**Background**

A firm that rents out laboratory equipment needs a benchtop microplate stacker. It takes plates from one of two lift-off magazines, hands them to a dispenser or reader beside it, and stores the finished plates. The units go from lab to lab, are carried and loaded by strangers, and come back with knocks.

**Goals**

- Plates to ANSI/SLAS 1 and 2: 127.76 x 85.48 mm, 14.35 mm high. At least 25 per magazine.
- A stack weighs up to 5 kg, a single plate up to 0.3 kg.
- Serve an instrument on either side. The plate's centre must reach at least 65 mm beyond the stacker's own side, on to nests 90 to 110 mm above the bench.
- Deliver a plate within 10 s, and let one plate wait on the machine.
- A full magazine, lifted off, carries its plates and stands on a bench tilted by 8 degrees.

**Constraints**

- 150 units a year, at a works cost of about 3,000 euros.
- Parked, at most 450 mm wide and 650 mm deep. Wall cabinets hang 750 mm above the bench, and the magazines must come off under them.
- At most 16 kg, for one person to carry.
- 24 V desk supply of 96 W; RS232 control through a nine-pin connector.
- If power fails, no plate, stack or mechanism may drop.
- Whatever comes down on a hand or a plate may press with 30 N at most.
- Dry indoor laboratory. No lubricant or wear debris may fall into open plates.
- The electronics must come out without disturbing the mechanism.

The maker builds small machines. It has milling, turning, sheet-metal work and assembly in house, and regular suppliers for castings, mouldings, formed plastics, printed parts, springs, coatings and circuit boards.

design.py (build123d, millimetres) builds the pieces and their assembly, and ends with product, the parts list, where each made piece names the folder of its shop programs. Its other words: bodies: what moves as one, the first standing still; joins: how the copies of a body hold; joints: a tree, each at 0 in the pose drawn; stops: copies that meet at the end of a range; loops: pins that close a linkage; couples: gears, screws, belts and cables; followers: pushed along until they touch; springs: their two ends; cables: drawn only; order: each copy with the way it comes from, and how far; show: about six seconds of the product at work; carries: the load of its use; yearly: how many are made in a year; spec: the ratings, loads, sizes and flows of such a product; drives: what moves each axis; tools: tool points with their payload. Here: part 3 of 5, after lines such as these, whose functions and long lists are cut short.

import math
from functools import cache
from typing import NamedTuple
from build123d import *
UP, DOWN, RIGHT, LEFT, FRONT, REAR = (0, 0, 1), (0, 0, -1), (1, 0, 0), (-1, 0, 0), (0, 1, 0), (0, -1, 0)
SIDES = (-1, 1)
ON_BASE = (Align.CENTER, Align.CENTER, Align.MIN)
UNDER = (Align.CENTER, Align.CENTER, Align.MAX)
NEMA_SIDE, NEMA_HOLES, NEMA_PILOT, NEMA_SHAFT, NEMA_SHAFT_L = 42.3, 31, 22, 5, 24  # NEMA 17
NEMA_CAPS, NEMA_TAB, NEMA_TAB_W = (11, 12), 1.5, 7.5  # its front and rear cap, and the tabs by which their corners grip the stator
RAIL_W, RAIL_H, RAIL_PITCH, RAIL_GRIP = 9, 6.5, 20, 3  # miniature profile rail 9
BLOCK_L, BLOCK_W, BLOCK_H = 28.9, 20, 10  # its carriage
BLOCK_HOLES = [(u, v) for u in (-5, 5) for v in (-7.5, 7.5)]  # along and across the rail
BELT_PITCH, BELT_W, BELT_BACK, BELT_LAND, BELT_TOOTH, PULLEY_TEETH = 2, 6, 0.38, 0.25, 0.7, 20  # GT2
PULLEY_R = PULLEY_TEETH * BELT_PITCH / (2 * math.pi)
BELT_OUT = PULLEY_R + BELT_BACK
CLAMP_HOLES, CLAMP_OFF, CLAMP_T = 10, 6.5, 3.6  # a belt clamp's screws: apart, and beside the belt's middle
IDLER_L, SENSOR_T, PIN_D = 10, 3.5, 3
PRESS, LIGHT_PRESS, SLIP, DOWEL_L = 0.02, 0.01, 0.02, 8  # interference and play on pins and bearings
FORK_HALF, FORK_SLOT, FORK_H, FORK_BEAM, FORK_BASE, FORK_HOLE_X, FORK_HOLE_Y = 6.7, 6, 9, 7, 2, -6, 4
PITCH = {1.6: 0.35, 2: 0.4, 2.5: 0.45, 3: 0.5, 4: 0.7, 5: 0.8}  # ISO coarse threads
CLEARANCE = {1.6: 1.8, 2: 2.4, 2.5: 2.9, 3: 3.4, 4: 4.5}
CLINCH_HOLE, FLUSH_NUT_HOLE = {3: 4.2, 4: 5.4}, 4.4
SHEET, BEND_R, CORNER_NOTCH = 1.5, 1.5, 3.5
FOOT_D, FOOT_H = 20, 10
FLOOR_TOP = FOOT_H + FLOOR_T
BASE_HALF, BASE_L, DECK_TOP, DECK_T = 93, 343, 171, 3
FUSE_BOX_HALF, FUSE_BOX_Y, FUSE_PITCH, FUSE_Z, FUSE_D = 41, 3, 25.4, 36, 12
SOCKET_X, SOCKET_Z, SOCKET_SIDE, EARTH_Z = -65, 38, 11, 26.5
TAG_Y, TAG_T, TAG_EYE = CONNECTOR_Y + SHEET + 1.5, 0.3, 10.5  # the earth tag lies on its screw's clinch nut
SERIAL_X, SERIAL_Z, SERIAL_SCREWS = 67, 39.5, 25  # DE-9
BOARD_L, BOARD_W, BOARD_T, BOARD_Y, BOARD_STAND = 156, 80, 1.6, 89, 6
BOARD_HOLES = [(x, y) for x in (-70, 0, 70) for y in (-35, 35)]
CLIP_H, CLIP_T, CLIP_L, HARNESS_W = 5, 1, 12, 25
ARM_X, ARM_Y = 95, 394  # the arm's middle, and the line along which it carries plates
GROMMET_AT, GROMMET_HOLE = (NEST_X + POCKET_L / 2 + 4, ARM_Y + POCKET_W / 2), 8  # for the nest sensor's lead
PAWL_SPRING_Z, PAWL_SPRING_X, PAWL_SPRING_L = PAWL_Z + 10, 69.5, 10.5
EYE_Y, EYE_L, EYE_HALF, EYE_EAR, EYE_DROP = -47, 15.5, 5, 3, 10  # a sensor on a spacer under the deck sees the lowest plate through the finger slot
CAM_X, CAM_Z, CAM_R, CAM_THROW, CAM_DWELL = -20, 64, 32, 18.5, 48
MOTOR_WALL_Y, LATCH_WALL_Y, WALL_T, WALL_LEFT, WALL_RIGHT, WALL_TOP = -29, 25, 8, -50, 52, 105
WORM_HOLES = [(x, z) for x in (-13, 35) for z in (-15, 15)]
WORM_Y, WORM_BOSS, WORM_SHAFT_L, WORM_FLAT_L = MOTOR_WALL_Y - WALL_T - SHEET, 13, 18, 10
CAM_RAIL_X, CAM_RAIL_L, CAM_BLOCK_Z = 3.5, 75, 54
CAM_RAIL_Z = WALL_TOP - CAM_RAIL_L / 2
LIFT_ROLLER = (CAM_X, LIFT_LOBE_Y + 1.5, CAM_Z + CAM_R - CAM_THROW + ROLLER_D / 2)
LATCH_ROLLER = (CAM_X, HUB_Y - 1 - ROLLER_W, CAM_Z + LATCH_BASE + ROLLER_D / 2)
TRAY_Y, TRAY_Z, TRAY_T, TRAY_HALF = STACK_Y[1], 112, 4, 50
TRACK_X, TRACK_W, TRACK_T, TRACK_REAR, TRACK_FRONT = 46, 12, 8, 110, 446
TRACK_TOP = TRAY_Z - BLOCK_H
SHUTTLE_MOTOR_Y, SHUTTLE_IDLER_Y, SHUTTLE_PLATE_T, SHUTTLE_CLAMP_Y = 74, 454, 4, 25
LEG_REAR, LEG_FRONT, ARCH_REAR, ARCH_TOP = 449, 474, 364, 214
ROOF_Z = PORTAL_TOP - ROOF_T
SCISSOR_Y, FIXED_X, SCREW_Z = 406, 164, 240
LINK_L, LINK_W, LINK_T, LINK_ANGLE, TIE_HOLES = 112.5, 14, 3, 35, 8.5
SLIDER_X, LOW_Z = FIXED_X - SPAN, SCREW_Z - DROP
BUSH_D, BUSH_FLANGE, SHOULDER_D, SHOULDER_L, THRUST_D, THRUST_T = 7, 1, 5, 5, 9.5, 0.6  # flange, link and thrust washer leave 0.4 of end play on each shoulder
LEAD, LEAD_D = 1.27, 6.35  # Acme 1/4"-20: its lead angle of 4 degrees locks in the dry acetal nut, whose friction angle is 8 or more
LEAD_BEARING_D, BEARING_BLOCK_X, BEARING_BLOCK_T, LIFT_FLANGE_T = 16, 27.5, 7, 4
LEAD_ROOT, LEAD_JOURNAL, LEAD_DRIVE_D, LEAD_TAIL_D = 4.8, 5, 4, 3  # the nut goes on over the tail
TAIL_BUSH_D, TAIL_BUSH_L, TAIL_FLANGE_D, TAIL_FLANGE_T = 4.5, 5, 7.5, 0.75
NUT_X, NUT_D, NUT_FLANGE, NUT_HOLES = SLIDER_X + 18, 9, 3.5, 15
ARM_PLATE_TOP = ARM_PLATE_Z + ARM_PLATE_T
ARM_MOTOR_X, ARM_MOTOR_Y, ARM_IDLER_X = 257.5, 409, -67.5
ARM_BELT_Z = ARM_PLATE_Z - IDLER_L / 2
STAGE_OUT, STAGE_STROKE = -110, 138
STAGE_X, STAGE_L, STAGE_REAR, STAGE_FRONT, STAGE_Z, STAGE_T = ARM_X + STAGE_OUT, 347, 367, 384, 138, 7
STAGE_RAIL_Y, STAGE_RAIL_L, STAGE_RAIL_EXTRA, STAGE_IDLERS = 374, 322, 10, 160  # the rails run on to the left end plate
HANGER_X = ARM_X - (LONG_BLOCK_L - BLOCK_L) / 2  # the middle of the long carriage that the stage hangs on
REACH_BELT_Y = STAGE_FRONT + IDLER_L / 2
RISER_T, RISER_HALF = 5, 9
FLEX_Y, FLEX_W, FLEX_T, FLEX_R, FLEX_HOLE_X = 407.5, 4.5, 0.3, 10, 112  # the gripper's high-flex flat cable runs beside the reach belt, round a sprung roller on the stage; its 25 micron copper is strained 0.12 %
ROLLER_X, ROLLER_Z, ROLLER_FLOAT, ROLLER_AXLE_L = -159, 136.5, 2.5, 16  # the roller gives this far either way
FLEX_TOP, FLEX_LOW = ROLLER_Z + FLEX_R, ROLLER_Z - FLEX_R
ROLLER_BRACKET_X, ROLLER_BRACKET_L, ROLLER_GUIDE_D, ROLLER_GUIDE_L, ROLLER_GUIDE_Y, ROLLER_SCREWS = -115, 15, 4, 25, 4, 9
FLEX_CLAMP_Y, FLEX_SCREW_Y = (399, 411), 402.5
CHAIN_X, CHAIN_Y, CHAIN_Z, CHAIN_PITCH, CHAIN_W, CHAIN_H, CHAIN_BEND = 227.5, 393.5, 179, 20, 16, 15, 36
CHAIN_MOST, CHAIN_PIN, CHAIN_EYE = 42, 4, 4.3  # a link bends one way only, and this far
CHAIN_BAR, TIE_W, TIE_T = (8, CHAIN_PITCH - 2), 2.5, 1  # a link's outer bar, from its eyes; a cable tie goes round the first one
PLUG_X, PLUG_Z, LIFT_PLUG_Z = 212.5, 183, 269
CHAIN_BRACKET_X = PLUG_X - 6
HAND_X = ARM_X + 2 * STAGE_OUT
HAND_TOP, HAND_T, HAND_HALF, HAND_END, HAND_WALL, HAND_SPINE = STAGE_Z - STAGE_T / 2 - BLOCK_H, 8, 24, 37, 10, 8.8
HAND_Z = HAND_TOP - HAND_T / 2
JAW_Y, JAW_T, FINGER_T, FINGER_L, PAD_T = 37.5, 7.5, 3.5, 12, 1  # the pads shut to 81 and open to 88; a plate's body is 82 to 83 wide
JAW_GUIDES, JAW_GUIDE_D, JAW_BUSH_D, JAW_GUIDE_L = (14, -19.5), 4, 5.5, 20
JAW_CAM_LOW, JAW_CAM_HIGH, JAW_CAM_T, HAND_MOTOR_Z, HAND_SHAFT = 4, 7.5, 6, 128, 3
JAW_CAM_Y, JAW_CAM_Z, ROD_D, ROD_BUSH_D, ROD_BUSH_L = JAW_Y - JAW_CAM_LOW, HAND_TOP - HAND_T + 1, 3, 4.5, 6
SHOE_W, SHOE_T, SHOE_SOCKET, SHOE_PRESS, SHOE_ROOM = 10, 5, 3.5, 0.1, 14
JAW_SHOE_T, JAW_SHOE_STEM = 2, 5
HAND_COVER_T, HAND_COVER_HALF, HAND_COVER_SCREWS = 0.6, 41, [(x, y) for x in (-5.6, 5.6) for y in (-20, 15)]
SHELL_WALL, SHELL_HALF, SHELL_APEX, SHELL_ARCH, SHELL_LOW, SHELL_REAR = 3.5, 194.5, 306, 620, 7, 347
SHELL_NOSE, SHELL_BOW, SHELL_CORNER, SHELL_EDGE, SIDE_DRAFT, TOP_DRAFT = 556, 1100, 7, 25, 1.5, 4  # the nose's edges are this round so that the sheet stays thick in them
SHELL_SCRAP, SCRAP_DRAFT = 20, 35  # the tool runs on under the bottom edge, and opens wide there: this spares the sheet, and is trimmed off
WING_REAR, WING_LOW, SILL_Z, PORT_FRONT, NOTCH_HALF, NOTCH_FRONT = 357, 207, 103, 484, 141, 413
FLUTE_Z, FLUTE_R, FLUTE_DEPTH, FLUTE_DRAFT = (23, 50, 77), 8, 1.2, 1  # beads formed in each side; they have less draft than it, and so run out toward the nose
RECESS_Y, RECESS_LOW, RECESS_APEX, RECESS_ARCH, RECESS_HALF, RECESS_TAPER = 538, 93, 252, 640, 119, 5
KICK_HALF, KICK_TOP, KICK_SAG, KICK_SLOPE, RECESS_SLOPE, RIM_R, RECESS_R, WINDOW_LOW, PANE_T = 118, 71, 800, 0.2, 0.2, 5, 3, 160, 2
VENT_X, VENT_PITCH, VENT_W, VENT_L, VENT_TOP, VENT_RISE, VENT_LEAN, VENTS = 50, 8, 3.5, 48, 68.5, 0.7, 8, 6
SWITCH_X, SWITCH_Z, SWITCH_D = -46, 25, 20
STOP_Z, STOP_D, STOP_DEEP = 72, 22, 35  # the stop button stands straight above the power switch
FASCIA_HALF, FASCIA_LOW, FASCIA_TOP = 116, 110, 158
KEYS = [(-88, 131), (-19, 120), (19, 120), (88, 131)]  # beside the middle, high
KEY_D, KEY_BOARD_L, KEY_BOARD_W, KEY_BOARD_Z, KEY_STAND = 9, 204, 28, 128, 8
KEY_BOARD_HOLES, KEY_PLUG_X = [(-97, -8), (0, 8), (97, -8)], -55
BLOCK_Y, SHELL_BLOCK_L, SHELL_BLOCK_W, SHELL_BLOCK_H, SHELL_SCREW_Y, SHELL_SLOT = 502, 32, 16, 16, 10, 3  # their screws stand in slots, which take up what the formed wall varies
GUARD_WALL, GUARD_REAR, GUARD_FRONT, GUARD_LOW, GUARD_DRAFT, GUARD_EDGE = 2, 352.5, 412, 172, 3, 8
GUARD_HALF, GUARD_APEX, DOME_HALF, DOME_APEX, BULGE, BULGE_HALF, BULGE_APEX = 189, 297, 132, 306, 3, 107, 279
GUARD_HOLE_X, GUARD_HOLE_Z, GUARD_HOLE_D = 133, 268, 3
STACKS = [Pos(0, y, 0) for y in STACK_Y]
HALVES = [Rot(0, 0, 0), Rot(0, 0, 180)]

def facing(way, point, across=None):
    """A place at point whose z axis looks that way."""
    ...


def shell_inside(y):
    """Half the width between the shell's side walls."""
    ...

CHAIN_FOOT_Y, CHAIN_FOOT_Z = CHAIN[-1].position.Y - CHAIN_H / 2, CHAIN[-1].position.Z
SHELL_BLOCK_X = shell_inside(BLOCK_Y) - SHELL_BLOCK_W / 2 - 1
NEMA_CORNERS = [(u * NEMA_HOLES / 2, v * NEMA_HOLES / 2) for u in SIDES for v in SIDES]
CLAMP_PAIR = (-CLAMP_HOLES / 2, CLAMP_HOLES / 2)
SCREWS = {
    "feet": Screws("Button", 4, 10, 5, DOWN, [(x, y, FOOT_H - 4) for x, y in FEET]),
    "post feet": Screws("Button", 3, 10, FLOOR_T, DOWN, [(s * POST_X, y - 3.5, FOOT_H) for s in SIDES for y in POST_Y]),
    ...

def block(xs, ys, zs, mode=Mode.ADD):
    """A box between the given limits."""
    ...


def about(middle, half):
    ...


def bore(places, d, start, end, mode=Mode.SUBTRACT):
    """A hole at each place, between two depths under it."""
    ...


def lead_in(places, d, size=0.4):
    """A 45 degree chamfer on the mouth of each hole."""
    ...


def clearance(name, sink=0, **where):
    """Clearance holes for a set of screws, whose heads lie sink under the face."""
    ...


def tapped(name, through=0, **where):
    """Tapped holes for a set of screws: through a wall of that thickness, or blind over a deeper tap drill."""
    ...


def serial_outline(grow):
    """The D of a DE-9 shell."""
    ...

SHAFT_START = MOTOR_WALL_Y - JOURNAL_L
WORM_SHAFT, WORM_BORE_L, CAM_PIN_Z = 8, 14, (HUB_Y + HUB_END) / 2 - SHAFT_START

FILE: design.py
def make_riser():
    """It reaches from the stage, between the runs of the reach belt, up to the arm belt."""
    face, low = ARM_MOTOR_Y + BELT_OUT, STAGE_Z - RISER_T / 2
    with BuildPart() as riser:
        with BuildSketch(Plane.YZ) as outline:
            Polygon((STAGE_FRONT, low), (face + RISER_T, low), (face + RISER_T, ARM_BELT_Z + 3.5), (face, ARM_BELT_Z + 3.5), (face, low + RISER_T), (STAGE_FRONT, low + RISER_T), align=None)
            fillet([v for v in outline.vertices() if abs(v.X - face) < 0.1 and v.Y < ARM_BELT_Z], 3.2)
        extrude(amount=RISER_HALF, both=True)
        tapped("riser")
        clearance("riser clamp")
    return riser.part

def make_chain_bracket():
    left, step, right = CHAIN_BRACKET_X, PLUG_X + 5, CHAIN_X + CHAIN_W / 2
    with BuildPart() as bracket:
        with BuildSketch(Plane.XZ.offset(-CHAIN_Y - CHAIN_H / 2)) as outline:
            Polygon((left, ARM_PLATE_TOP), (right, ARM_PLATE_TOP), (right, CHAIN_Z + 14), (step, CHAIN_Z + 14), (step, PLUG_Z + 18), (left, PLUG_Z + 18), align=None)
            fillet(outline.vertices().group_by(Axis.Y)[1].sort_by(Axis.X)[0], 3.2)
        extrude(amount=-6)
        tapped("chain bracket")
        tapped("chain top", through=6)
        tapped("arm earth", through=6)
        tapped("arm screen")
        tapped("arm plug", through=6)
    return bracket.part


def make_chain_post():
    with BuildPart() as post:
        block(about(CHAIN_X, CHAIN_W / 2), (CHAIN_FOOT_Y - 8, CHAIN_FOOT_Y), (FLOOR_TOP, CHAIN_FOOT_Z - 4))
        tapped("chain post")
        tapped("chain foot", through=8)
    return post.part


# Gripper, about the middle of the plate that it holds

JAW_BORES = [half * facing(REAR, (x, -HAND_END, HAND_Z)) for half in HALVES for x in JAW_GUIDES]
KEY_WAYS = [half * facing(REAR, (-x, -HAND_END, HAND_Z)) for half in HALVES for x in JAW_GUIDES]  # a hexagon key reaches the far guide screws
ROD_BORE = facing(FRONT, (0, JAW_CAM_Y - SHOE_ROOM, HAND_Z))


def make_hand():
    """The jaw cam's square corner stops on a ledge of its pocket: the motor finds its zero there, with the jaws shut."""
    low, belt, pad, recess = HAND_TOP - HAND_T, REACH_BELT_Y - ARM_Y, FLEX_LOW, SHOE_W / 2 + 0.4
    with BuildPart() as hand:
        with BuildSketch(Plane.XY.offset(low)):
            Rectangle(2 * HAND_HALF, 2 * HAND_END)
            with GridLocations(2 * (HAND_SPINE + 10), 1, 2, 1):
                RectangleRounded(20, 2 * (HAND_END - HAND_WALL), 2.1, mode=Mode.SUBTRACT)
        extrude(amount=HAND_T)
        for end, top in ((FLEX_CLAMP_Y[0] - 0.3 - ARM_Y, STAGE_Z - BELT_OUT), (HAND_END, pad)):
            block(about(0, HAND_SPINE), (belt - 3.5, end), (HAND_TOP, top))
        block(about(0, HAND_SPINE), (FLEX_CLAMP_Y[1] + 0.3 - ARM_Y, HAND_END), (HAND_TOP, HAND_MOTOR_Z))
        block(about(0, HAND_SPINE + 2.2), (HAND_END - HAND_WALL, HAND_END), (HAND_TOP, HAND_MOTOR_Z))
        block(about(0, HAND_SPINE), about(FLEX_Y - ARM_Y, FLEX_W / 2 + 0.4), (pad - FLEX_T + 0.05, pad), Mode.SUBTRACT)
        with BuildSketch(Plane((0, JAW_CAM_Y, low))) as pocket:
            left, right = -JAW_CAM_HIGH - 1, JAW_CAM_HIGH + 1.5
            Polygon((left, JAW_CAM_LOW), (left, -4.5), (-recess, -7), (-recess, -SHOE_ROOM), (recess, -SHOE_ROOM), (recess, -JAW_CAM_LOW), (right, -JAW_CAM_LOW), (right, JAW_CAM_LOW), align=None)
            fillet([v for v in pocket.vertices() if v.Y < 0 and (abs(v.X) > JAW_CAM_HIGH or v.Y == -SHOE_ROOM)], 1.6)
        extrude(amount=JAW_CAM_T + 1.5, mode=Mode.SUBTRACT)
        bore([facing(DOWN, (0, JAW_CAM_Y, low))], 13, 0, HAND_MOTOR_Z - 1.8 - low)
        bore([Pos(0, JAW_CAM_Y, HAND_MOTOR_Z)], 4.2, 0, 2)
        with BuildSketch(Plane.XY.offset(low)):  # the push rod lies in this groove
            end = JAW_CAM_Y - SHOE_ROOM - ROD_BUSH_L - ROD_BUSH_D / 2
            SlotCenterPoint((0, -HAND_END), (0, end), ROD_D + 0.6)
            SlotCenterPoint((0, end / 2 - 1), (0, end), ROD_BUSH_D + 0.3)
        extrude(amount=STAGE_Z - BELT_OUT - SCREWS["hand clamp"].grip - low, mode=Mode.SUBTRACT)
        with BuildSketch(Plane.XY.offset(low)):  # its mouth runs into the counterbores beside it
            SlotCenterPoint((0, -HAND_END), (0, end), ROD_BUSH_D + 0.3)
        extrude(amount=HAND_T - SCREWS["hand"].grip, mode=Mode.SUBTRACT)
        bore([ROD_BORE], ROD_BUSH_D, 0, ROD_BUSH_L + ROD_BUSH_D)
        bore(JAW_BORES, JAW_BUSH_D, 0, HAND_WALL)
        bore(KEY_WAYS, 2.8, 0, HAND_WALL)
        clearance("hand", sink=HAND_T)
        clearance("hand clamp", sink=HAND_T)
        clearance("hand motor")
        tapped("hand cable")
        tapped("hand cover")
    return hand.part


def make_hand_cover():
    """It shuts cam, shoes, rod and springs off from the open wells under them."""
    with BuildPart() as cover:
        with BuildSketch(Plane.XY.offset(HAND_TOP - HAND_T)):
            RectangleRounded(2 * HAND_HALF, 2 * HAND_COVER_HALF, 2)
        extrude(amount=-HAND_COVER_T)
        clearance("hand cover")
    return cover.part


def make_jaw():
    """The rear one; the front one is the same, turned round, and has a shoe in its slot."""
    low, outer = HAND_TOP - HAND_T, -JAW_Y - JAW_T
    with BuildPart() as jaw:
        block(about(0, HAND_HALF), (outer, -JAW_Y), (low + 0.5, HAND_TOP))
        block(about(0, HAND_HALF - 5), (outer, outer + FINGER_T), (low - FINGER_L, HAND_TOP))
        block(about(0, SHOE_W / 2 + 0.1), (-JAW_Y - JAW_SHOE_T, -JAW_Y), (low, HAND_TOP), Mode.SUBTRACT)
        bore([facing(FRONT, (x, -JAW_Y, HAND_Z)) for x in JAW_GUIDES], 3, 0, JAW_T)
        bore([facing(FRONT, (-x, -JAW_Y, HAND_Z)) for x in JAW_GUIDES], 2.8, 0, JAW_T)
        bore([facing(FRONT, (0, -JAW_Y, HAND_Z))], ROD_D - PRESS, 0, JAW_T)
    return jaw.part


def make_jaw_cam():
    """Its smooth flanks run dry between two acetal shoes."""
    with BuildPart() as cam:
        with BuildSketch() as outline:
            SlotOverall(2 * JAW_CAM_HIGH, 2 * JAW_CAM_LOW)
            Rectangle(JAW_CAM_HIGH, JAW_CAM_LOW, align=(Align.MIN, Align.MAX))
            fillet(outline.vertices().group_by(Axis.X)[-1].sort_by(Axis.Y)[0], 0.5)
            Circle(HAND_SHAFT / 2, mode=Mode.SUBTRACT)
        extrude(amount=JAW_CAM_T)
        bore([facing(FRONT, (0, JAW_CAM_LOW, JAW_CAM_T - 2))], 2, 0, JAW_CAM_LOW)
    return cam.part


def make_shoe():
    """The cam bears on its flat face, z = 0, so that it pushes the rod along its axis."""
    with BuildPart() as shoe:
        Box(SHOE_W, JAW_CAM_T, SHOE_T, align=ON_BASE)
        bore([Pos(0, 0, SHOE_T)], ROD_D - SHOE_PRESS, 0, SHOE_SOCKET)
    return shoe.part


def make_jaw_shoe():
    """The cam bears on its flat face, z = 0; its stem is pressed into the front jaw."""
    with BuildPart() as shoe:
        Box(SHOE_W, JAW_CAM_T, JAW_SHOE_T, align=ON_BASE)
        Cylinder((ROD_D + SHOE_PRESS / 2) / 2, JAW_SHOE_T + JAW_SHOE_STEM, align=ON_BASE)
    return shoe.part


ROD_L = JAW_CAM_Y - JAW_CAM_LOW - SHOE_T + SHOE_SOCKET + JAW_Y + JAW_T


def make_push_rod():
    """It carries the shoe's push to the rear jaw, into which it is pressed."""
    with BuildPart() as rod:
        Cylinder(ROD_D / 2, ROD_L, align=ON_BASE)
    return rod.part


# Front shell and guard, about the arm's middle


def arch(y, half, apex, radius, low, corner, taper=0):
    """An upright outline at y: arched on top, with sides that spread upward by taper degrees."""
    spread = (apex - low) * math.tan(math.radians(taper))
    with BuildSketch(Plane.XZ.offset(-y)) as outline:
        Polygon((-half, low), (half, low), (half + spread, apex + 1), (-half - spread, apex + 1), align=None)
        with Locations((0, apex - radius)):
            Circle(radius, mode=Mode.INTERSECT)
        fillet(outline.vertices(), corner)
    return outline.sketch


def recess_outline(y, grow):
    return arch(y, RECESS_HALF + grow, RECESS_APEX + grow, RECESS_ARCH + grow, RECESS_LOW - grow, 6 + grow, RECESS_TAPER)


def kick_outline(y, grow):
    """The recess under the keys: its top edge sags, and it runs out through the bottom."""
    with BuildSketch(Plane.XZ.offset(-y)) as outline:
        with Locations((0, KICK_TOP)):
            Rectangle(2 * (KICK_HALF + grow), 4 * KICK_TOP)
        with Locations((0, KICK_TOP + KICK_SAG)):
            Circle(KICK_SAG - grow, mode=Mode.SUBTRACT)
        fillet(outline.vertices(), 6 + grow)
    return outline.sketch


def recess(outlines, inset):
    """The room of a recess in the nose, rounded at its floor."""
    with BuildPart() as room:
        loft(outlines, ruled=True)
        fillet(room.faces().sort_by(Axis.Y)[0].edges(), RECESS_R + inset)
    return room.part


FLUTES = [Pos(s * (SHELL_HALF + FLUTE_R - FLUTE_DEPTH), SHELL_REAR, z) * Rot(0, 0, s * FLUTE_DRAFT) * facing(REAR, (0, 0, 0)) for s in SIDES for z in FLUTE_Z]  # their axes


@cache
def shell_body(inset):
    """The shell as a solid, inset from its outside; it runs on past the rear and bottom edges, where it is trimmed."""
    side, top, bottom = (math.tan(math.radians(draft)) for draft in (SIDE_DRAFT, TOP_DRAFT, SCRAP_DRAFT))
    depth = SHELL_NOSE - SHELL_REAR

    def flare(y, slope):
        return y * slope + inset * math.hypot(1, slope)

    with BuildPart() as body:
        loft([arch(SHELL_REAR + y, SHELL_HALF - inset - y * side, SHELL_APEX - inset - y * top, SHELL_ARCH - inset, SHELL_LOW - SHELL_SCRAP + flare(y - depth, bottom), corner - inset) for y, corner in ((-4, SHELL_CORNER), (depth + 1, SHELL_EDGE + 3))], ruled=True)
        with Locations((0, SHELL_NOSE - SHELL_BOW, 0)):
            Cylinder(SHELL_BOW - inset, 800, mode=Mode.INTERSECT)
        fillet(body.faces().filter_by(GeomType.CYLINDER).sort_by(Axis.Y)[-1].outer_wire().edges(), SHELL_EDGE - inset)
        add(recess([recess_outline(RECESS_Y + y, flare(y, RECESS_SLOPE)) for y in (-inset, 25)], inset), mode=Mode.SUBTRACT)
        add(recess([kick_outline(RECESS_Y + y, flare(y, KICK_SLOPE)) for y in (-inset, 25)], inset), mode=Mode.SUBTRACT)
        nose = [face for face in body.faces().filter_by(GeomType.CYLINDER) if abs(face.radius - SHELL_BOW + inset) < 0.01]
        fillet([edge for face in nose for edge in face.edges() if abs(edge.center().X) < RECESS_HALF + 22 and 0 < edge.center().Z < RECESS_APEX + 12], RIM_R - inset)
        bore(FLUTES, 2 * (FLUTE_R + inset), -10, depth, Mode.SUBTRACT)
    return body.part


SWITCH_SEAT = Pos(0, SHELL_NOSE - SHELL_BOW, SWITCH_Z) * Rot(0, 0, math.degrees(math.asin((ARM_X - SWITCH_X) / SHELL_BOW))) * facing(FRONT, (0, SHELL_BOW, 0))
STOP_SEAT = Pos(0, 0, STOP_Z - SWITCH_Z) * SWITCH_SEAT


def window_outline(y, grow):
    return arch(y, RECESS_HALF + 1 + grow, RECESS_APEX - 5 + grow, RECESS_ARCH, WINDOW_LOW - grow, 5 + grow, RECESS_TAPER)


def make_shell():
    with BuildPart() as shell:
        add(shell_body(0))
        add(shell_body(SHELL_WALL), mode=Mode.SUBTRACT)
        block(about(0, 250), (SHELL_REAR, SHELL_NOSE + 1), (SHELL_LOW, SHELL_APEX + 1), Mode.INTERSECT)
        block(about(0, 250), (SHELL_REAR, WING_REAR), (WING_LOW - 20, SHELL_APEX + 1), Mode.SUBTRACT)
        with BuildSketch(Plane.YZ):  # the arm goes out through either side
            with Locations((SHELL_REAR, (SILL_Z + WING_LOW) / 2)):
                RectangleRounded(2 * (PORT_FRONT - SHELL_REAR), WING_LOW - SILL_Z, 6)
        extrude(amount=250, both=True, mode=Mode.SUBTRACT)
        with BuildSketch(Plane.XY.offset(WING_LOW)):  # the guard's dome stands in the top
            with Locations((0, SHELL_REAR)):
                RectangleRounded(2 * NOTCH_HALF, 2 * (NOTCH_FRONT - SHELL_REAR), 6)
        extrude(amount=SHELL_APEX, mode=Mode.SUBTRACT)
        extrude(window_outline(RECESS_Y + 1, 0), amount=SHELL_WALL + 2, mode=Mode.SUBTRACT)
        with BuildSketch(Plane.XZ.offset(-SHELL_NOSE)):
            with Locations(*[Pos(s * (VENT_X + k * VENT_PITCH), VENT_TOP + k * VENT_RISE) * Rot(0, 0, -s * VENT_LEAN) * Pos(0, -VENT_L / 2) for s in SIDES for k in range(VENTS)]):
                SlotOverall(VENT_L, VENT_W, rotation=90)
            with Locations((0, KEY_BOARD_Z)):  # the key board lies in this opening
                RectangleRounded(KEY_BOARD_L + 3, KEY_BOARD_W + 2, 3.2)
        extrude(amount=30, mode=Mode.SUBTRACT)
        bore([SWITCH_SEAT], SWITCH_D + 0.2, -1, SHELL_WALL + 1)
        bore([STOP_SEAT], STOP_D + 0.3, -1, SHELL_WALL + 1)
    return shell.part


def make_window():
    with BuildPart() as window:
        extrude(window_outline(RECESS_Y - SHELL_WALL, 4), amount=PANE_T)
    return window.part


def make_fascia():
    with BuildPart() as fascia:
        with BuildSketch(Plane.XZ.offset(-RECESS_Y)):
            with Locations((0, (FASCIA_LOW + FASCIA_TOP) / 2)):
                RectangleRounded(2 * FASCIA_HALF, FASCIA_TOP - FASCIA_LOW, 2)
            with Locations(*KEYS):
                Circle(KEY_D / 2 + 0.25, mode=Mode.SUBTRACT)
            with Locations(*[(x, KEY_BOARD_Z + z) for x, z in KEY_BOARD_HOLES]):
                Circle(CLINCH_HOLE[3] / 2, mode=Mode.SUBTRACT)
        extrude(amount=-SHEET)
    return fascia.part


def make_shell_block():
    """Bonded to the shell's side wall, whose draft its back follows."""
    ends = about(BLOCK_Y, SHELL_BLOCK_L / 2)
    with BuildPart() as boss:
        with BuildSketch():
            Polygon(*[(shell_inside(y) - SHELL_BLOCK_X, y - BLOCK_Y) for y in ends], *[(-SHELL_BLOCK_W / 2, y - BLOCK_Y) for y in ends[::-1]], align=None)
        extrude(amount=SHELL_BLOCK_H / 2, both=True)
        tapped("shell", through=SHELL_BLOCK_H, origin=Pos(ARM_X + SHELL_BLOCK_X, BLOCK_Y, FLOOR_TOP + SHELL_BLOCK_H / 2))
    return boss.part


def guard_lump(half, apex, rear, edge, inset):
    """One arched mass of the guard; its sizes hold at the front edge."""
    draft = math.tan(math.radians(GUARD_DRAFT))
    with BuildPart() as lump:
        loft([arch(GUARD_FRONT + y, half - inset + y * draft, apex - inset + y * draft, SHELL_ARCH - inset, GUARD_LOW - 30 + inset - y * draft, edge + 2 - inset) for y in (rear + inset - GUARD_FRONT, 10)], ruled=True)
        fillet(lump.faces().sort_by(Axis.Y)[0].edges(), edge - inset)
    return lump.part


@cache
def guard_body(inset):
    """The guard as a solid, inset from its outside: shoulders under the shell's wings, a dome between them, and a pad over the portal."""
    with BuildPart() as body:
        add(guard_lump(GUARD_HALF, GUARD_APEX, GUARD_REAR, GUARD_EDGE, inset))
        add(guard_lump(DOME_HALF, DOME_APEX, GUARD_REAR + 2, GUARD_EDGE + 3, inset))
        add(guard_lump(BULGE_HALF, BULGE_APEX, GUARD_REAR - BULGE, GUARD_EDGE - 3, inset))
    return body.part


GUARD_PORT_Y = ARCH_REAR - 1
GUARD_HOLES = [facing(REAR, (s * GUARD_HOLE_X, GUARD_REAR, GUARD_HOLE_Z)) for s in SIDES]


def make_guard():
    with BuildPart() as guard:
        add(guard_body(0))
        add(guard_body(GUARD_WALL), mode=Mode.SUBTRACT)
        block(about(0, 250), (BASE_L, GUARD_FRONT), (GUARD_LOW, DOME_APEX + 1), Mode.INTERSECT)
        with BuildSketch(Plane.YZ):  # the arm goes out through either side
            with Locations((GUARD_FRONT, GUARD_LOW)):
                RectangleRounded(2 * (GUARD_FRONT - GUARD_PORT_Y), 2 * (WING_LOW + 2 - GUARD_LOW), 6)
        extrude(amount=250, both=True, mode=Mode.SUBTRACT)
        bore(GUARD_HOLES, GUARD_HOLE_D, -1, GUARD_WALL + 1)
    return guard.part


def circuit_board(length, width, holes):
    with BuildPart() as board:
        with BuildSketch():
            RectangleRounded(length, width, 2)
            with Locations(*holes):
                Circle(1.6, mode=Mode.SUBTRACT)
        extrude(amount=BOARD_T)
    return board.part


def make_main_board():
    return circuit_board(BOARD_L, BOARD_W, BOARD_HOLES)


def make_key_board():
    """Its parts face the fascia, so its x runs against the machine's."""
    return circuit_board(KEY_BOARD_L, KEY_BOARD_W, [(-x, z) for x, z in KEY_BOARD_HOLES])


# Coil springs, as tubes of their fitted length

PAWL_SPRING = {"wire": 0.3, "outer": 4.4, "active_coils": 12, "free_length": 13, "fitted_length": PAWL_SPRING_L}
JAW_SPRING = {"wire": 0.6, "outer": 5.8, "active_coils": 5, "free_length": 12, "fitted_length": JAW_GUIDE_L - (JAW_Y - HAND_END) - HAND_WALL}
ROLLER_SPRING = {"wire": 0.4, "outer": 5.4, "active_coils": 5, "free_length": 12.5, "fitted_length": ROLLER_GUIDE_L - ROLLER_BRACKET_L - ROLLER_FLOAT}


def turned(*corners):
    """A solid of revolution about z through corners (radius, z)."""
    with BuildPart() as piece:
        with BuildSketch(Plane.XZ):
            Polygon(*corners, align=None)
        revolve(axis=Axis.Z)
    return piece.part


@cache
def ring(inside, outside, length):
    return turned((inside / 2, 0), (outside / 2, 0), (outside / 2, length), (inside / 2, length))


def make_pawl_spring():
    return ring(PAWL_SPRING["outer"] - 2 * PAWL_SPRING["wire"], PAWL_SPRING["outer"], PAWL_SPRING["fitted_length"])


def make_jaw_spring():
    return ring(JAW_SPRING["outer"] - 2 * JAW_SPRING["wire"], JAW_SPRING["outer"], JAW_SPRING["fitted_length"])


def make_roller_spring():
    return ring(ROLLER_SPRING["outer"] - 2 * ROLLER_SPRING["wire"], ROLLER_SPRING["outer"], ROLLER_SPRING["fitted_length"])


# Bought: fasteners


def hexagon(across, z, height, mode=Mode.ADD):
    with BuildSketch(Plane.XY.offset(z)) as outline:
        RegularPolygon(across / 2, 6, major_radius=False)
    extrude(outline.sketch, amount=height, mode=mode)


@cache
def screw(head, d, length):
    """ISO 4762 cap, ISO 7380 button or ISO 10642 countersunk."""
    r, tip = d / 2, 0.12 * d
    shank = [(0, -length), (r - tip, -length), (r, tip - length)]
    cap, button, cone = {1.6: 1.5, 2.5: 2.25, 3: 2.75, 4: 3.5}[d], 0.95 * d, 1.12 * d
    top, key, corners = {
        "Cap": (d, 0.8 * d, [(r, 0), (cap, 0), (cap, 0.9 * d), (0.9 * cap, d)]),
        "Button": (0.55 * d, 0.65 * d, [(r, 0), (button, 0), (button, 0.08 * d), (0.87 * d, 0.22 * d), (0.68 * d, 0.42 * d), (0.42 * d, 0.55 * d)]),
        "Countersunk": (0, 0.65 * d, [(r, r - cone), (cone, 0)]),
    }[head]
    with BuildPart() as piece:
        add(turned(*shank, *corners, (0, top)))
        hexagon(key, top, -0.4 * d, Mode.SUBTRACT)
    return piece.part


@cache
def set_screw(d, length):
    with BuildPart() as piece:
        add(turned((0, -length), (0.38 * d, -length), (d / 2, 0.12 * d - length), (d / 2, 0), (0, 0)))
        hexagon(d / 2, 0, -0.4 * length, Mode.SUBTRACT)
    return piece.part


@cache
def shoulder_screw(d, length, thread, thread_l, head_d, head_h):
    """Its shoulder seats on z = 0."""
    r = d / 2 - 0.02
    with BuildPart() as piece:
        add(turned((0, -thread_l), (thread / 2 - 0.3, -thread_l), (thread / 2, 0.3 - thread_l), (thread / 2, 0), (r, 0), (r, length), (head_d / 2, length), (head_d / 2, length + head_h - 0.5), (head_d / 2 - 0.5, length + head_h), (0, length + head_h)))
        hexagon(d / 2, length + head_h, -2, Mode.SUBTRACT)
    return piece.part


@cache
def nut(d, across, height):
    with BuildPart() as piece:
        hexagon(across, 0, height)
        Cylinder(d / 2, height, align=ON_BASE, mode=Mode.SUBTRACT)
    return piece.part


@cache
def make_flange_nut():  # M4; teeth under its flange lock it
    with BuildPart() as piece:
        add(turned((2, 0), (5, 0), (5, 0.8), (3.5, 1.5), (2, 1.5)))
        add(nut(4, 7, 4.6))
    return piece.part


def make_screw_nut():
    """M5, thin; it is set with threadlocker."""
    with BuildPart() as piece:
        add(turned((2.5, 0), (3.9, 0), (4.7, 0.45), (4.7, 2.25), (3.9, 2.7), (2.5, 2.7)))
        hexagon(8, 0, 2.7, Mode.INTERSECT)
    return piece.part


def make_earth_tag():
    with BuildPart() as tag:
        with BuildSketch():
            Circle(2.75)
            SlotCenterPoint((TAG_EYE / 2, 0), (TAG_EYE, 0), 3)
            Circle(1.6, mode=Mode.SUBTRACT)
            with Locations((TAG_EYE, 0)):
                Circle(0.7, mode=Mode.SUBTRACT)
        extrude(amount=TAG_T)
    return tag.part


STANDOFF_ACROSS, STANDOFF_STUD, STANDOFF_DEPTH, STANDOFF_NECK = 5.5, 6, 4.5, 1.5 * PITCH[3]


@cache
def make_board_standoff():
    """M3; the board lies on z = 0, round the stud."""
    with BuildPart() as standoff:
        Cylinder(0.59 * STANDOFF_ACROSS, BOARD_STAND, align=ON_BASE)
        chamfer(standoff.edges().filter_by(GeomType.CIRCLE), 0.08 * STANDOFF_ACROSS)
        with BuildSketch():
            RegularPolygon(STANDOFF_ACROSS / 2, 6, major_radius=False, rotation=30)
        extrude(amount=BOARD_STAND, mode=Mode.INTERSECT)
        bore([Pos(0, 0, BOARD_STAND)], 3, 0, STANDOFF_DEPTH)
        bore([Location()], 3 - 1.3 * PITCH[3], 0, STANDOFF_NECK, Mode.ADD)
        bore([Location()], 3, STANDOFF_NECK, STANDOFF_STUD, Mode.ADD)
        chamfer(standoff.edges().group_by(Axis.Z)[0], 0.6 * PITCH[3])
    return standoff.part


def make_dome_nut():
    with BuildPart() as piece:
        hexagon(5.5, 0, 2.4)
        with Locations((0, 0, 2.4)):
            Cylinder(2.6, 1, align=ON_BASE)
        with Locations((0, 0, 3.4)):
            Sphere(2.6, arc_size1=0, align=ON_BASE)
        Cylinder(1.5, 3.6, align=ON_BASE, mode=Mode.SUBTRACT)
    return piece.part


@cache
def clinch_nut(d):
    body, high = {3: (3.15, 1.5), 4: (3.95, 2)}[d]
    return turned((d / 2, -0.9), (CLINCH_HOLE[d] / 2, -0.9), (CLINCH_HOLE[d] / 2, 0), (body, 0), (body, high), (d / 2, high))


@cache
def pin(d, length):
    return turned((0, 0), (d / 2 - 0.3, 0), (d / 2, 0.3), (d / 2, length - 0.3), (d / 2 - 0.3, length), (0, length))


def make_foot():
    return turned((2.25, 0), (FOOT_D / 2, 0), (FOOT_D / 2 - 0.8, 1.5 - FOOT_H), (FOOT_D / 2 - 2.2, -FOOT_H), (4.5, -FOOT_H), (4.5, -4), (2.25, -4))


# Bought: bearings, guides and drive parts


def inner_ring(d, outside, width):
    r, rim = d / 2, d / 2 + 0.16 * (outside - d)
    return turned((r, 0.3), (r + 0.3, 0), (rim, 0), (rim, width), (r + 0.3, width), (r, width - 0.3))


def outer_ring(d, outside, width):
    r, rim = outside / 2, d / 2 + 0.16 * (outside - d) + 0.2
    return turned((rim, 0), (r - 0.3, 0), (r, 0.3), (r, width - 0.3), (r - 0.3, width), (rim, width))


def make_bush():
    """Oversize as sold; its flange is shut in between link and block."""
    inside, outside = SHOULDER_D / 2 + 0.02, BUSH_D / 2 + PRESS
    return turned((inside, 0), (5.5, 0), (5.5, BUSH_FLANGE), (outside, BUSH_FLANGE), (outside, BUSH_FLANGE + LINK_T), (inside, BUSH_FLANGE + LINK_T))


def flanged_bush(d, outside, length, flange_d, flange_t):
    """Its flange stands on z = 0."""
    with BuildPart() as bush:
        with Locations((0, 0, flange_t - length)):
            Cylinder(outside / 2, length, align=ON_BASE)
        chamfer(bush.edges().filter_by(GeomType.CIRCLE).sort_by(Axis.Z)[0], 0.5, 0.5 * math.tan(math.radians(30)), reference=bush.faces().filter_by(GeomType.CYLINDER)[0])
        Cylinder(flange_d / 2, flange_t, align=ON_BASE)
        Cylinder(d / 2, 3 * length, mode=Mode.SUBTRACT)
        rims = bush.edges().filter_by(GeomType.CIRCLE)
        chamfer(rims.group_by(Axis.Z)[-1].sort_by(SortBy.RADIUS)[0], 0.3 * flange_t)
        fillet(rims.group_by(Axis.Z)[-1].sort_by(SortBy.RADIUS)[-1], 0.2 * flange_t)
    return bush.part


def make_tail_bush():
    return flanged_bush(LEAD_TAIL_D, TAIL_BUSH_D, TAIL_BUSH_L, TAIL_FLANGE_D, TAIL_FLANGE_T)


def make_cable_bush():
    """It keeps the flat cable off the edges of its hole in the arm plate."""
    return flanged_bush(5, BUSH_D, 5, 11, BUSH_FLANGE)


def wrapped_bush(d, outside, length):
    """Oversize as sold, and lined with PTFE."""
    return ring(d + 0.04, outside + PRESS, length)


def rail_bar(length, play):
    wide, waist = RAIL_W / 2 + play, RAIL_W / 2 - 0.8 + play
    side = [(wide, -play), (wide, 2.9), (waist, 3.8), (waist, 4.4), (wide, 5.2), (wide, RAIL_H + play)]
    with BuildPart() as bar:
        with BuildSketch(Plane.YZ):
            Polygon(*side, *[(-y, z) for y, z in side[::-1]], align=None)
        extrude(amount=length / 2, both=True)
    return bar.part


@cache
def rail(length, extra=0):
    """About the middle of its holes; extra: by how much it is longer at its +x end."""
    with BuildPart() as piece:
        add(Pos(extra / 2, 0, 0) * rail_bar(length, 0))
        with Locations((0, 0, RAIL_H)), GridLocations(RAIL_PITCH, 1, (length - extra - 10) // RAIL_PITCH + 1, 1):
            CounterBoreHole(1.75, 3, RAIL_H - RAIL_GRIP)
    return piece.part


def carriage(length, holes):
    with BuildPart() as piece:
        block(about(0, length / 2 - 5), about(0, BLOCK_W / 2), (2, BLOCK_H))
        block(about(0, length / 2), about(0, BLOCK_W / 2 - 0.3), (2, BLOCK_H - 0.4))
        add(rail_bar(length, 0.05), mode=Mode.SUBTRACT)
        bore([Pos(u, v, BLOCK_H) for u, v in holes], 3, 0, 3)
    return piece.part


@cache
def make_carriage():
    return carriage(BLOCK_L, BLOCK_HOLES)


def nema_slab(top, tall, corner):
    with BuildPart() as slab:
        block(about(0, NEMA_SIDE / 2), about(0, NEMA_SIDE / 2), (top - tall, top))
        chamfer(slab.edges().filter_by(Axis.Z), corner)
    return slab.part


def stator_cross(length, mode):
    """Between the caps' corner tabs, the stator reaches into both caps."""
    for half_x, half_y in ((NEMA_SIDE / 2, NEMA_SIDE / 2 - NEMA_TAB_W), (NEMA_SIDE / 2 - NEMA_TAB_W, NEMA_SIDE / 2)):
        block(about(0, half_x), about(0, half_y), (NEMA_CAPS[1] - NEMA_TAB - length, NEMA_TAB - NEMA_CAPS[0]), mode)


@cache
def stepper_caps(length):
    heads = [facing(DOWN, (u, v, -length)) for u, v in NEMA_CORNERS]  # of the four screws that tie it together
    with BuildPart() as caps:
        add(nema_slab(0, NEMA_CAPS[0], 3))
        add(nema_slab(NEMA_CAPS[1] - length, NEMA_CAPS[1], 3))
        stator_cross(length, Mode.SUBTRACT)
        Cylinder(NEMA_PILOT / 2, 2, align=ON_BASE)
        bore([Pos(0, 0, 2)], NEMA_SHAFT + 0.1, 0, 11)
        bore([Pos(u, v, 0) for u, v in NEMA_CORNERS], 3, 0, 5.5)
        bore(heads, 6, 0, 2.2)
        bore(heads, 5.2, 0.2, 2.2, Mode.ADD)
        with Locations(*heads), Locations(Rot(0, 0, 45), Rot(0, 0, -45)):
            Box(3, 0.7, 3, mode=Mode.SUBTRACT)
        bore([facing(DOWN, (0, 0, -length))], 9, 0, 1.5)
        block(about(0, 8), (-NEMA_SIDE / 2 - 4, -NEMA_SIDE / 2), (2 - length, 9 - length))  # the socket of its lead
    return caps.part


@cache
def stepper_stator(length):
    with BuildPart() as stator:
        add(nema_slab(-NEMA_CAPS[0], length - sum(NEMA_CAPS), 5.5))
        stator_cross(length, Mode.ADD)
    return stator.part


def flatted_shaft(d, start, end, flat, flat_l):
    with BuildPart() as shaft:
        bore([Pos(0, 0, end)], d, 0, end - start, Mode.ADD)
        block((flat - d / 2, d), about(0, d), (end - flat_l, end), Mode.SUBTRACT)
    return shaft.part


@cache
def make_stepper_shaft():
    return flatted_shaft(NEMA_SHAFT, -8.8, NEMA_SHAFT_L, 4.5, 15)


def make_worm_motor():
    with BuildPart() as motor:
        block((-40, 18), about(0, 20), (-33, 0))
        fillet(motor.edges().filter_by(Axis.Z), 3)
        Cylinder(WORM_BOSS / 2, 1, align=ON_BASE)
        can = [facing(RIGHT, (-40, 0, -16.5))]
        bore(can, 31.5, 0, 52, Mode.ADD)
        bore(can, 12.6, 52, 54.4, Mode.ADD)
        for s in SIDES:
            block((-98, -92), about(s * 10.4, 0.25), about(-16.5, 1.4))
        bore([Pos(0, 0, 1)], WORM_SHAFT + 0.1, 0, 31)
        bore([Pos(-x, z, 0) for x, z in WORM_HOLES], 4, 0, 6)
    return motor.part


def make_worm_shaft():
    return flatted_shaft(WORM_SHAFT, -29.8, WORM_SHAFT_L, 7, WORM_FLAT_L)


def make_hand_motor():
    with BuildPart() as motor:
        block(about(0, 6), about(0, 5), (-9, 0))
        with BuildSketch(Plane.XY.offset(-9)):
            Circle(6)
            Rectangle(13, 10, mode=Mode.INTERSECT)
        extrude(amount=-15)
        block(about(0, 6), about(0, 5), (-27, -24))  # encoder and plug
        Cylinder(2, 0.8, align=ON_BASE)
        bore([Pos(0, 0, 0.8)], 3.06, 0, 6)
        bore([Pos(s * 4.5, 0, 0) for s in SIDES], 1.6, 0, 1.5)
    return motor.part


def make_hand_shaft():
    return flatted_shaft(HAND_SHAFT, -5, 10, 2.5, 9)


PULLEY_HUB_Z = 8  # from the middle of its teeth


def toothed_rim(flange):
    """The teeth and flanges of a pulley, about the middle of its belt."""
    with BuildPart() as rim:
        with BuildSketch():
            Circle(PULLEY_R - BELT_LAND)
            with PolarLocations(PULLEY_R - BELT_LAND, PULLEY_TEETH):
                Rectangle(1.5, 1.25, mode=Mode.SUBTRACT)
        extrude(amount=3.5, both=True)
        with Locations((0, 0, -4), (0, 0, 4)):
            Cylinder(flange / 2, 1)
    return rim.part


@cache
def make_pulley():
    with BuildPart() as pulley:
        add(toothed_rim(16))
        with Locations((0, 0, PULLEY_HUB_Z)):
            Cylinder(8, 7)
        Cylinder(NEMA_SHAFT / 2, 30, mode=Mode.SUBTRACT)
        bore([facing(RIGHT, (8, 0, PULLEY_HUB_Z))], 3, 0, 8)
    return pulley.part


@cache
def make_idler():
    with BuildPart() as idler:
        add(toothed_rim(18))
        Cylinder(3.3, IDLER_L, mode=Mode.SUBTRACT)
        bore([facing(way, Vector(way) * IDLER_L / 2) for way in (UP, DOWN)], 9.6, 0, 2)
    return idler.part


def make_idler_core():
    """The inner rings of the idler's bearings, which its screw clamps."""
    half = IDLER_L / 2
    return turned((2.05, -half), (4, -half), (4, 1.8 - half), (3.25, 1.8 - half), (3.25, half - 1.8), (4, half - 1.8), (4, half), (2.05, half))

def belt(centres, *clamps):
    """A GT2 belt round pulleys at x = 0 and x = centres; clamps: where a clamp grips its +y and its -y run."""
    land = PULLEY_R - BELT_LAND
    with BuildPart() as piece:
        with BuildSketch():
            with Locations((centres / 2, 0)):
                SlotCenterToCenter(centres, 2 * BELT_OUT)
            runs = []
            for s, clamp in zip((1, -1), clamps):
                teeth = [x for k in range(int(centres / BELT_PITCH)) if PULLEY_R < (x := clamp % BELT_PITCH + k * BELT_PITCH) < centres - PULLEY_R]
                runs.append([(0, s * land), *[(x + u, s * (land - h)) for x in teeth for u, h in ((-0.6, 0), (-0.35, BELT_TOOTH), (0.35, BELT_TOOTH), (0.6, 0))], (centres, s * land)])
            Polygon(*runs[1], *runs[0][::-1], align=None, mode=Mode.SUBTRACT)
            with Locations((0, 0), (centres, 0)):
                Circle(land, mode=Mode.SUBTRACT)
        extrude(amount=BELT_W / 2, both=True)
    return piece.part


def make_shuttle_belt():
    return belt(SHUTTLE_IDLER_Y - SHUTTLE_MOTOR_Y, *[TRAY_Y + SHUTTLE_CLAMP_Y - SHUTTLE_MOTOR_Y] * 2)


def make_arm_belt():
    return belt(ARM_MOTOR_X - ARM_IDLER_X, *[STAGE_X - ARM_IDLER_X] * 2)


def make_reach_belt():
    return belt(2 * STAGE_IDLERS, STAGE_IDLERS - STAGE_OUT, STAGE_IDLERS + STAGE_OUT)


@cache
def make_belt_clamp():
    """It lies against its host on z = 0, over the belt, which runs along x."""
    with BuildPart() as clamp:
        block(about(0, 8.5), (-BELT_W / 2 - 0.2, CLAMP_OFF + 3.2), (0, CLAMP_T))
        block(about(0, 8.5), about(0, BELT_W / 2 + 0.2), (0, BELT_BACK + BELT_LAND), Mode.SUBTRACT)
        for k in range(-4, 5):
            block(about(k * BELT_PITCH, 0.62), about(0, BELT_W / 2 + 0.2), (0, BELT_BACK + BELT_LAND + BELT_TOOTH), Mode.SUBTRACT)
        bore([Pos(u, CLAMP_OFF, CLAMP_T) for u in CLAMP_PAIR], 3, 0, CLAMP_T)
    return clamp.part


THREAD_X, TAIL_X = (BEARING_BLOCK_X + 5, FIXED_X - 12.5), FIXED_X - 5.5
COUPLING_L, COUPLING_HUB, LEAD_X, LEAD_DRIVE_L, LEAD_M5_L = 20, 6.5, BEARING_BLOCK_X - 11.5, 7.5, 4.5


def make_lead_screw():
    """Along z from its motor end: a flatted end for the coupling, M5 for the nut that clamps the bearing, the journal, the thread, and a tail under its root."""
    start, end, tail = (x - LEAD_X for x in (*THREAD_X, TAIL_X))
    with BuildPart() as groove:
        with BuildLine() as turn:
            Helix(LEAD, LEAD, LEAD_D / 2)
        with BuildSketch(Plane.XZ):
            Polygon((LEAD_D / 2 + 0.2, -0.45), (LEAD_D / 2 + 0.2, 0.45), (LEAD_ROOT / 2, 0.2), (LEAD_ROOT / 2, -0.2), align=None)
        sweep(path=turn.line, is_frenet=True)
    with BuildPart() as piece:
        drive, journal, thin = LEAD_DRIVE_D / 2, LEAD_JOURNAL / 2, LEAD_TAIL_D / 2 - 0.02
        add(turned((0, 0), (drive, 0), (drive, LEAD_DRIVE_L), (journal, LEAD_DRIVE_L), (journal, start), (LEAD_D / 2, start), (LEAD_D / 2, end), (thin, end), (thin, tail - 0.3), (thin - 0.3, tail), (0, tail)))
        block((drive - 0.5, drive), about(0, drive), (0, COUPLING_HUB), Mode.SUBTRACT)
        for k in range(1, int((end - start) / LEAD) + 1):
            add(Pos(0, 0, start + k * LEAD) * groove.part, mode=Mode.SUBTRACT, clean=False)
    return piece.part


def make_lead_nut():  # its thread is drawn as a plain bore
    with BuildPart() as piece:
        with BuildSketch():
            Circle(11)
            Rectangle(23, 11, mode=Mode.INTERSECT)
            with GridLocations(NUT_HOLES, 1, 2, 1):
                Circle(3 / 2, mode=Mode.SUBTRACT)
        extrude(amount=NUT_FLANGE)
        Cylinder(NUT_D / 2, 8.5, align=UNDER)
        Cylinder(LEAD_D / 2 + 0.03, 20, mode=Mode.SUBTRACT)
    return piece.part


COUPLING_SET_Z = (COUPLING_HUB / 2, COUPLING_L - COUPLING_HUB / 2)


def make_coupling():  # the helical slit between its hubs is left out
    far = COUPLING_L - COUPLING_HUB
    with BuildPart() as coupling:
        add(turned((NEMA_SHAFT / 2, 0), (7.5, 0), (7.5, COUPLING_L), (LEAD_DRIVE_D / 2, COUPLING_L), (LEAD_DRIVE_D / 2, far), (3, far), (3, COUPLING_HUB), (NEMA_SHAFT / 2, COUPLING_HUB)))
        bore([facing(RIGHT, (7.5, 0, z)) for z in COUPLING_SET_Z], 3, 0, 7.5)
    return coupling.part


def chain_link(end):
    """Along z from its eyes to its pins; the bow's inside lies at +y. An end link has a fixing web there and no outer bar."""
    half, wall, r = CHAIN_W / 2, 1.3, CHAIN_H / 2
    with BuildPart() as link:
        for s in SIDES:
            for outside, z, other in ((half, 0, CHAIN_PITCH), (half - wall - 0.2, CHAIN_PITCH, 0)):
                with BuildSketch(Plane.YZ.offset(s * outside)):
                    with Locations((0, z)):
                        Circle(r)
                    with Locations((0, (z + (CHAIN_PITCH / 2 + (2 if other else -2))) / 2)):
                        Rectangle(CHAIN_H, CHAIN_PITCH / 2 + 2)
                extrude(amount=-s * wall)
            block((s * half, s * (half - 2 * wall - 0.2)), about(0, r), about(CHAIN_PITCH / 2, 2))
            bore([facing((s, 0, 0), (s * half, 0, 0))], CHAIN_EYE, 0, wall)
            bore([facing((s, 0, 0), (s * half, 0, CHAIN_PITCH))], CHAIN_PIN, 0, wall + 0.2, Mode.ADD)
        inside = about(0, half - 2 * wall - 0.2)
        if end:
            block(about(0, half - wall - 0.2 if end == "arm" else inside[1]), (r - 1.5, r), (-1, 14) if end == "arm" else (7, 21))
            bore([facing(FRONT, (0, r, z)) for z in ((3, 10) if end == "arm" else (10, 17))], CLEARANCE[3], 0, 1.5)
        else:
            block(inside, (r - 1.5, r), about(CHAIN_PITCH / 2, 3))
            block(inside, (-r, 1.5 - r), CHAIN_BAR)
    return link.part


@cache
def make_chain_link():
    return chain_link(None)


def make_cable_tie():
    """Drawn shut round a link's outer bar, with its tail cut off."""
    (low, top), outside = CHAIN_BAR, -CHAIN_H / 2
    with BuildPart() as tie:
        block(about(0, TIE_W / 2), (outside - TIE_T, outside + 1.5 + TIE_T), (low - TIE_T, top + TIE_T))
        fillet(tie.edges().filter_by(Axis.X), TIE_T)
        block(about(0, TIE_W - 0.3), (outside - 3.5, outside), (top - 2, top + 2))
        block(about(0, TIE_W), (outside, outside + 1.5), CHAIN_BAR, Mode.SUBTRACT)
    return tie.part


# Bought: electrical parts


@cache
def make_sensor():
    """A flat reflective photo sensor, held by one countersunk screw at its origin."""
    with BuildPart() as sensor:
        block((-4.5, 15.5), about(0, 4.2), (-SENSOR_T, 0))
        bore([Location()], CLEARANCE[3], 0, SENSOR_T)
        lead_in([Location()], CLEARANCE[3], 1.7)
        bore([Pos(x, 0, 0) for x in (8, 12)], 2.4, 0, 0.4)
    return sensor.part


@cache
def make_fork_sensor():
    """It stands on z = 0; a flag passes along x, and the beam crosses the slot over the origin."""
    with BuildPart() as sensor:
        block((FORK_HOLE_X - 3, 3), about(0, FORK_HALF), (0, FORK_BASE))
        block(about(0, 3), about(0, FORK_HALF), (0, FORK_H))
        block(about(0, 3), about(0, FORK_SLOT / 2), (FORK_BASE, FORK_H), Mode.SUBTRACT)
        block(about(0, 0.25), about(0, FORK_SLOT / 2 + 0.4), about(FORK_BEAM, 0.9), Mode.SUBTRACT)
        bore([Pos(FORK_HOLE_X, s * FORK_HOLE_Y, FORK_BASE) for s in SIDES], CLEARANCE[3], 0, FORK_BASE)
    return sensor.part


def make_flex_socket():
    """Stuck on z = 0; the flat cable goes in from -x."""
    with BuildPart() as socket:
        block(about(0, 5.5), about(0, 4.5), (0, 4))
        fillet(socket.edges().filter_by(Axis.Z), 1)
        block((-5.5, -1), about(0, FLEX_W / 2 + 0.1), (1, 1.6), Mode.SUBTRACT)
        block(about(0, 3.5), (-4.5, -3.5), (0.8, 2.6), Mode.SUBTRACT)
    return socket.part


@cache
def make_stack_sensor():
    """A reflective photo sensor that looks along x, held by one screw through its ear."""
    with BuildPart() as sensor:
        block((-4.5, 4.5), about(0, EYE_HALF), (-EYE_EAR, 0))
        block((4.5, EYE_L), about(0, EYE_HALF), (-EYE_EAR, 7))
        bore([Location()], CLEARANCE[3], 0, EYE_EAR)
        bore([facing(RIGHT, (EYE_L, s * 2, 4)) for s in SIDES], 2.4, 0, 0.4)
    return sensor.part


@cache
def make_plug():
    """A keyed 14-way plug in its socket, held by a screw at its origin."""
    with BuildPart() as plug:
        block((-24, 3.5), about(0, 5.5), (-2, 0))
        block((-24, -4), about(0, 4.5), (0, 13))
        block((-4, -2.9), about(0, 1.5), (6, 13))
        bore([Location()], CLEARANCE[3], 0, 2)
        with Locations((-14, 0, 13)), GridLocations(2.7, 4, 7, 2):
            Box(2, 2.8, 4, mode=Mode.SUBTRACT)
    return plug.part


@cache
def make_fuse_holder():
    with BuildPart() as holder:
        add(turned((0, -32), (1.5, -32), (1.5, -26), (5, -26), (5, -12), (FUSE_D / 2, -12), (FUSE_D / 2, 0), (8, 0), (8, 2.5), (6.8, 3), (6.8, 3.6), (7.6, 3.6), (7.2, 11.3), (6.5, 12), (0, 12)))
        with Locations((0, 0, 4.5)), PolarLocations(7.7, 20):  # the cap's ribs
            Cylinder(0.7, 7.5, align=ON_BASE, mode=Mode.SUBTRACT)
    return holder.part


def make_power_socket():
    with BuildPart() as socket:
        block(about(0, 6.5), about(0, 6.5), (0, 1.5))
        block(about(0, SOCKET_SIDE / 2), about(0, SOCKET_SIDE / 2), (-17, 0))
        block(about(0, SOCKET_SIDE / 2 + 0.5), about(0, 2), (-SHEET - 1.5, -SHEET))
        bore([Pos(0, 0, 1.5)], 6.3, 0, 10)
        bore([Pos(0, 0, 0.5)], 2, 0, 9, Mode.ADD)
    return socket.part


def make_serial_plug():
    """A male DE-9; its flange lies behind z = 0."""
    with BuildPart() as plug:
        with BuildSketch():
            RectangleRounded(30.8, 12.5, 1)
        extrude(amount=-1)
        extrude(serial_outline(0), amount=6)
        extrude(serial_outline(0), amount=-9)
        extrude(Pos(0, 0, 0.5) * serial_outline(-0.5), amount=6, mode=Mode.SUBTRACT)
        bore([Pos(k * 2.77, 1.42, 5.5) for k in range(-2, 3)] + [Pos((k + 0.5) * 2.77, -1.42, 5.5) for k in range(-2, 2)], 1, 0, 5, Mode.ADD)
        ears = [Pos(s * SERIAL_SCREWS / 2, 0, 0) for s in SIDES]
        bore(ears, 5, 0, 4.5, Mode.ADD)
        bore(ears, 2.85, 0, 4.5)
    return plug.part


@cache
def make_jack_screw():
    with BuildPart() as piece:
        hexagon(4.75, 0, 4.8)
        Cylinder(2.85 / 2, 5.5, align=UNDER)
        bore([Pos(0, 0, 4.8)], 2.85, 0, 3.8)
    return piece.part


def make_power_switch():
    with BuildPart() as switch:
        add(turned((0, -18), (SWITCH_D / 2, -18), (SWITCH_D / 2, 0), (11.5, 0), (11, 2), (0, 2)))
        with BuildSketch(Plane.YZ) as rocker:
            Polygon((-8, 2), (8, 2), (8, 5), (0, 2.8), (-8, 2.4), align=None)
        add(extrude(rocker.sketch, amount=8, both=True, mode=Mode.PRIVATE) & Cylinder(7.8, 12, mode=Mode.PRIVATE))
    return switch.part


def make_stop_button():
    """Its collar bears on z = 0, under the mushroom head."""
    r = STOP_D / 2
    return turned((0, -STOP_DEEP), (r - 0.5, -STOP_DEEP), (r - 0.5, -12), (r, -12), (r, 0), (14, 0), (14, 4), (9, 4), (9, 11), (15, 13), (15, 21), (12, 24), (0, 24))


SWITCH_NUT = SWITCH_SEAT * Pos(0, 0, -SHELL_WALL - 0.07) * Rot(180, 0, 0)  # its rim bears on the bowed wall
STOP_NUT = STOP_SEAT * Pos(0, 0, -SHELL_WALL - 0.09) * Rot(180, 0, 0)  # and so does this wider one's


@cache
def make_key():
    with BuildPart() as key:
        block(about(0, 4), about(0, 4), (0, 4.5))
        bore([Pos(0, 0, KEY_STAND + 1.5)], KEY_D, 0, KEY_STAND - 3, Mode.ADD)
        chamfer(key.edges().sort_by(Axis.Z)[-1], 0.5)
    return key.part


def make_grommet():
    bore_r, neck, flange, lip = 2.5, GROMMET_HOLE / 2, 6, 1.8
    side = [(bore_r, lip), (flange - 0.7, lip), (flange, lip / 2), (flange - 0.3, 0), (neck, 0)]
    return turned(*side, *[(r, -SHEET - z) for r, z in side[::-1]])


@cache
def cable_clip(width):
    """Stuck on z = 0; cables run along y, and go in under its sprung tongue."""
    half, top = width / 2 + CLIP_T, CLIP_H + 2 * CLIP_T
    with BuildPart() as clip:
        block(about(0, half), about(0, CLIP_L / 2), (0, top))
        block(about(0, width / 2), about(0, CLIP_L / 2), (CLIP_T, top - CLIP_T), Mode.SUBTRACT)
        block((0, half), about(0, CLIP_L / 2), (CLIP_T, 2 * CLIP_T), Mode.SUBTRACT)
    return clip.part


def slab(x, y, z):
    with BuildPart() as piece:
        Box(x, y, z, align=ON_BASE)
    return piece.part


# Where the copies stand


class Nuts(NamedTuple):
    """The self-clinching nuts of a set of screws: the sheet that holds them, and how far under the heads they sit."""

    host: str
    count: int
    depth: float = 2 * SHEET


def within(frames, *places):
    return [frame * place for frame in frames for place in places]


def behind(name, depth):
    """The places of the nuts of a set of screws, that far under their heads."""
    return [place * Pos(0, 0, -depth) * Rot(180, 0, 0) for place in SCREWS[name].places]


def screws(size):
    return [place * screw(each.head, each.d, each.length) for each in SCREWS.values() if each.size == size for place in each.places]


CAMSHAFTS = within(STACKS, facing(FRONT, (CAM_X, SHAFT_START, CAM_Z)))
WORM_MOTORS = within(STACKS, facing(FRONT, (CAM_X, WORM_Y, CAM_Z), LEFT))
CAM_BEARINGS = within(STACKS, facing(REAR, (CAM_X, MOTOR_WALL_Y, CAM_Z)), facing(FRONT, (CAM_X, LATCH_WALL_Y, CAM_Z)))
ROLLERS = within(STACKS, facing(FRONT, LIFT_ROLLER), facing(FRONT, LATCH_ROLLER))
CAM_RAILS, CAM_BLOCKS = (within(STACKS, facing(FRONT, (CAM_RAIL_X, MOTOR_WALL_Y, z), UP), facing(REAR, (CAM_RAIL_X, LATCH_WALL_Y, z), UP)) for z in (CAM_RAIL_Z, CAM_BLOCK_Z))
SHUTTLE_BLOCK, TOP_BLOCK, LOW_BLOCK = facing(UP, (TRACK_X, TRAY_Y, TRACK_TOP), FRONT), facing(DOWN, (SLIDER_X, SCISSOR_Y, ROOF_Z)), Pos(SLIDER_X, SCISSOR_Y, ARM_PLATE_TOP)
HANGER_BLOCK, HAND_BLOCK = Pos(HANGER_X, STAGE_RAIL_Y, STAGE_Z + STAGE_T / 2), facing(DOWN, (HAND_X, STAGE_RAIL_Y, STAGE_Z - STAGE_T / 2))
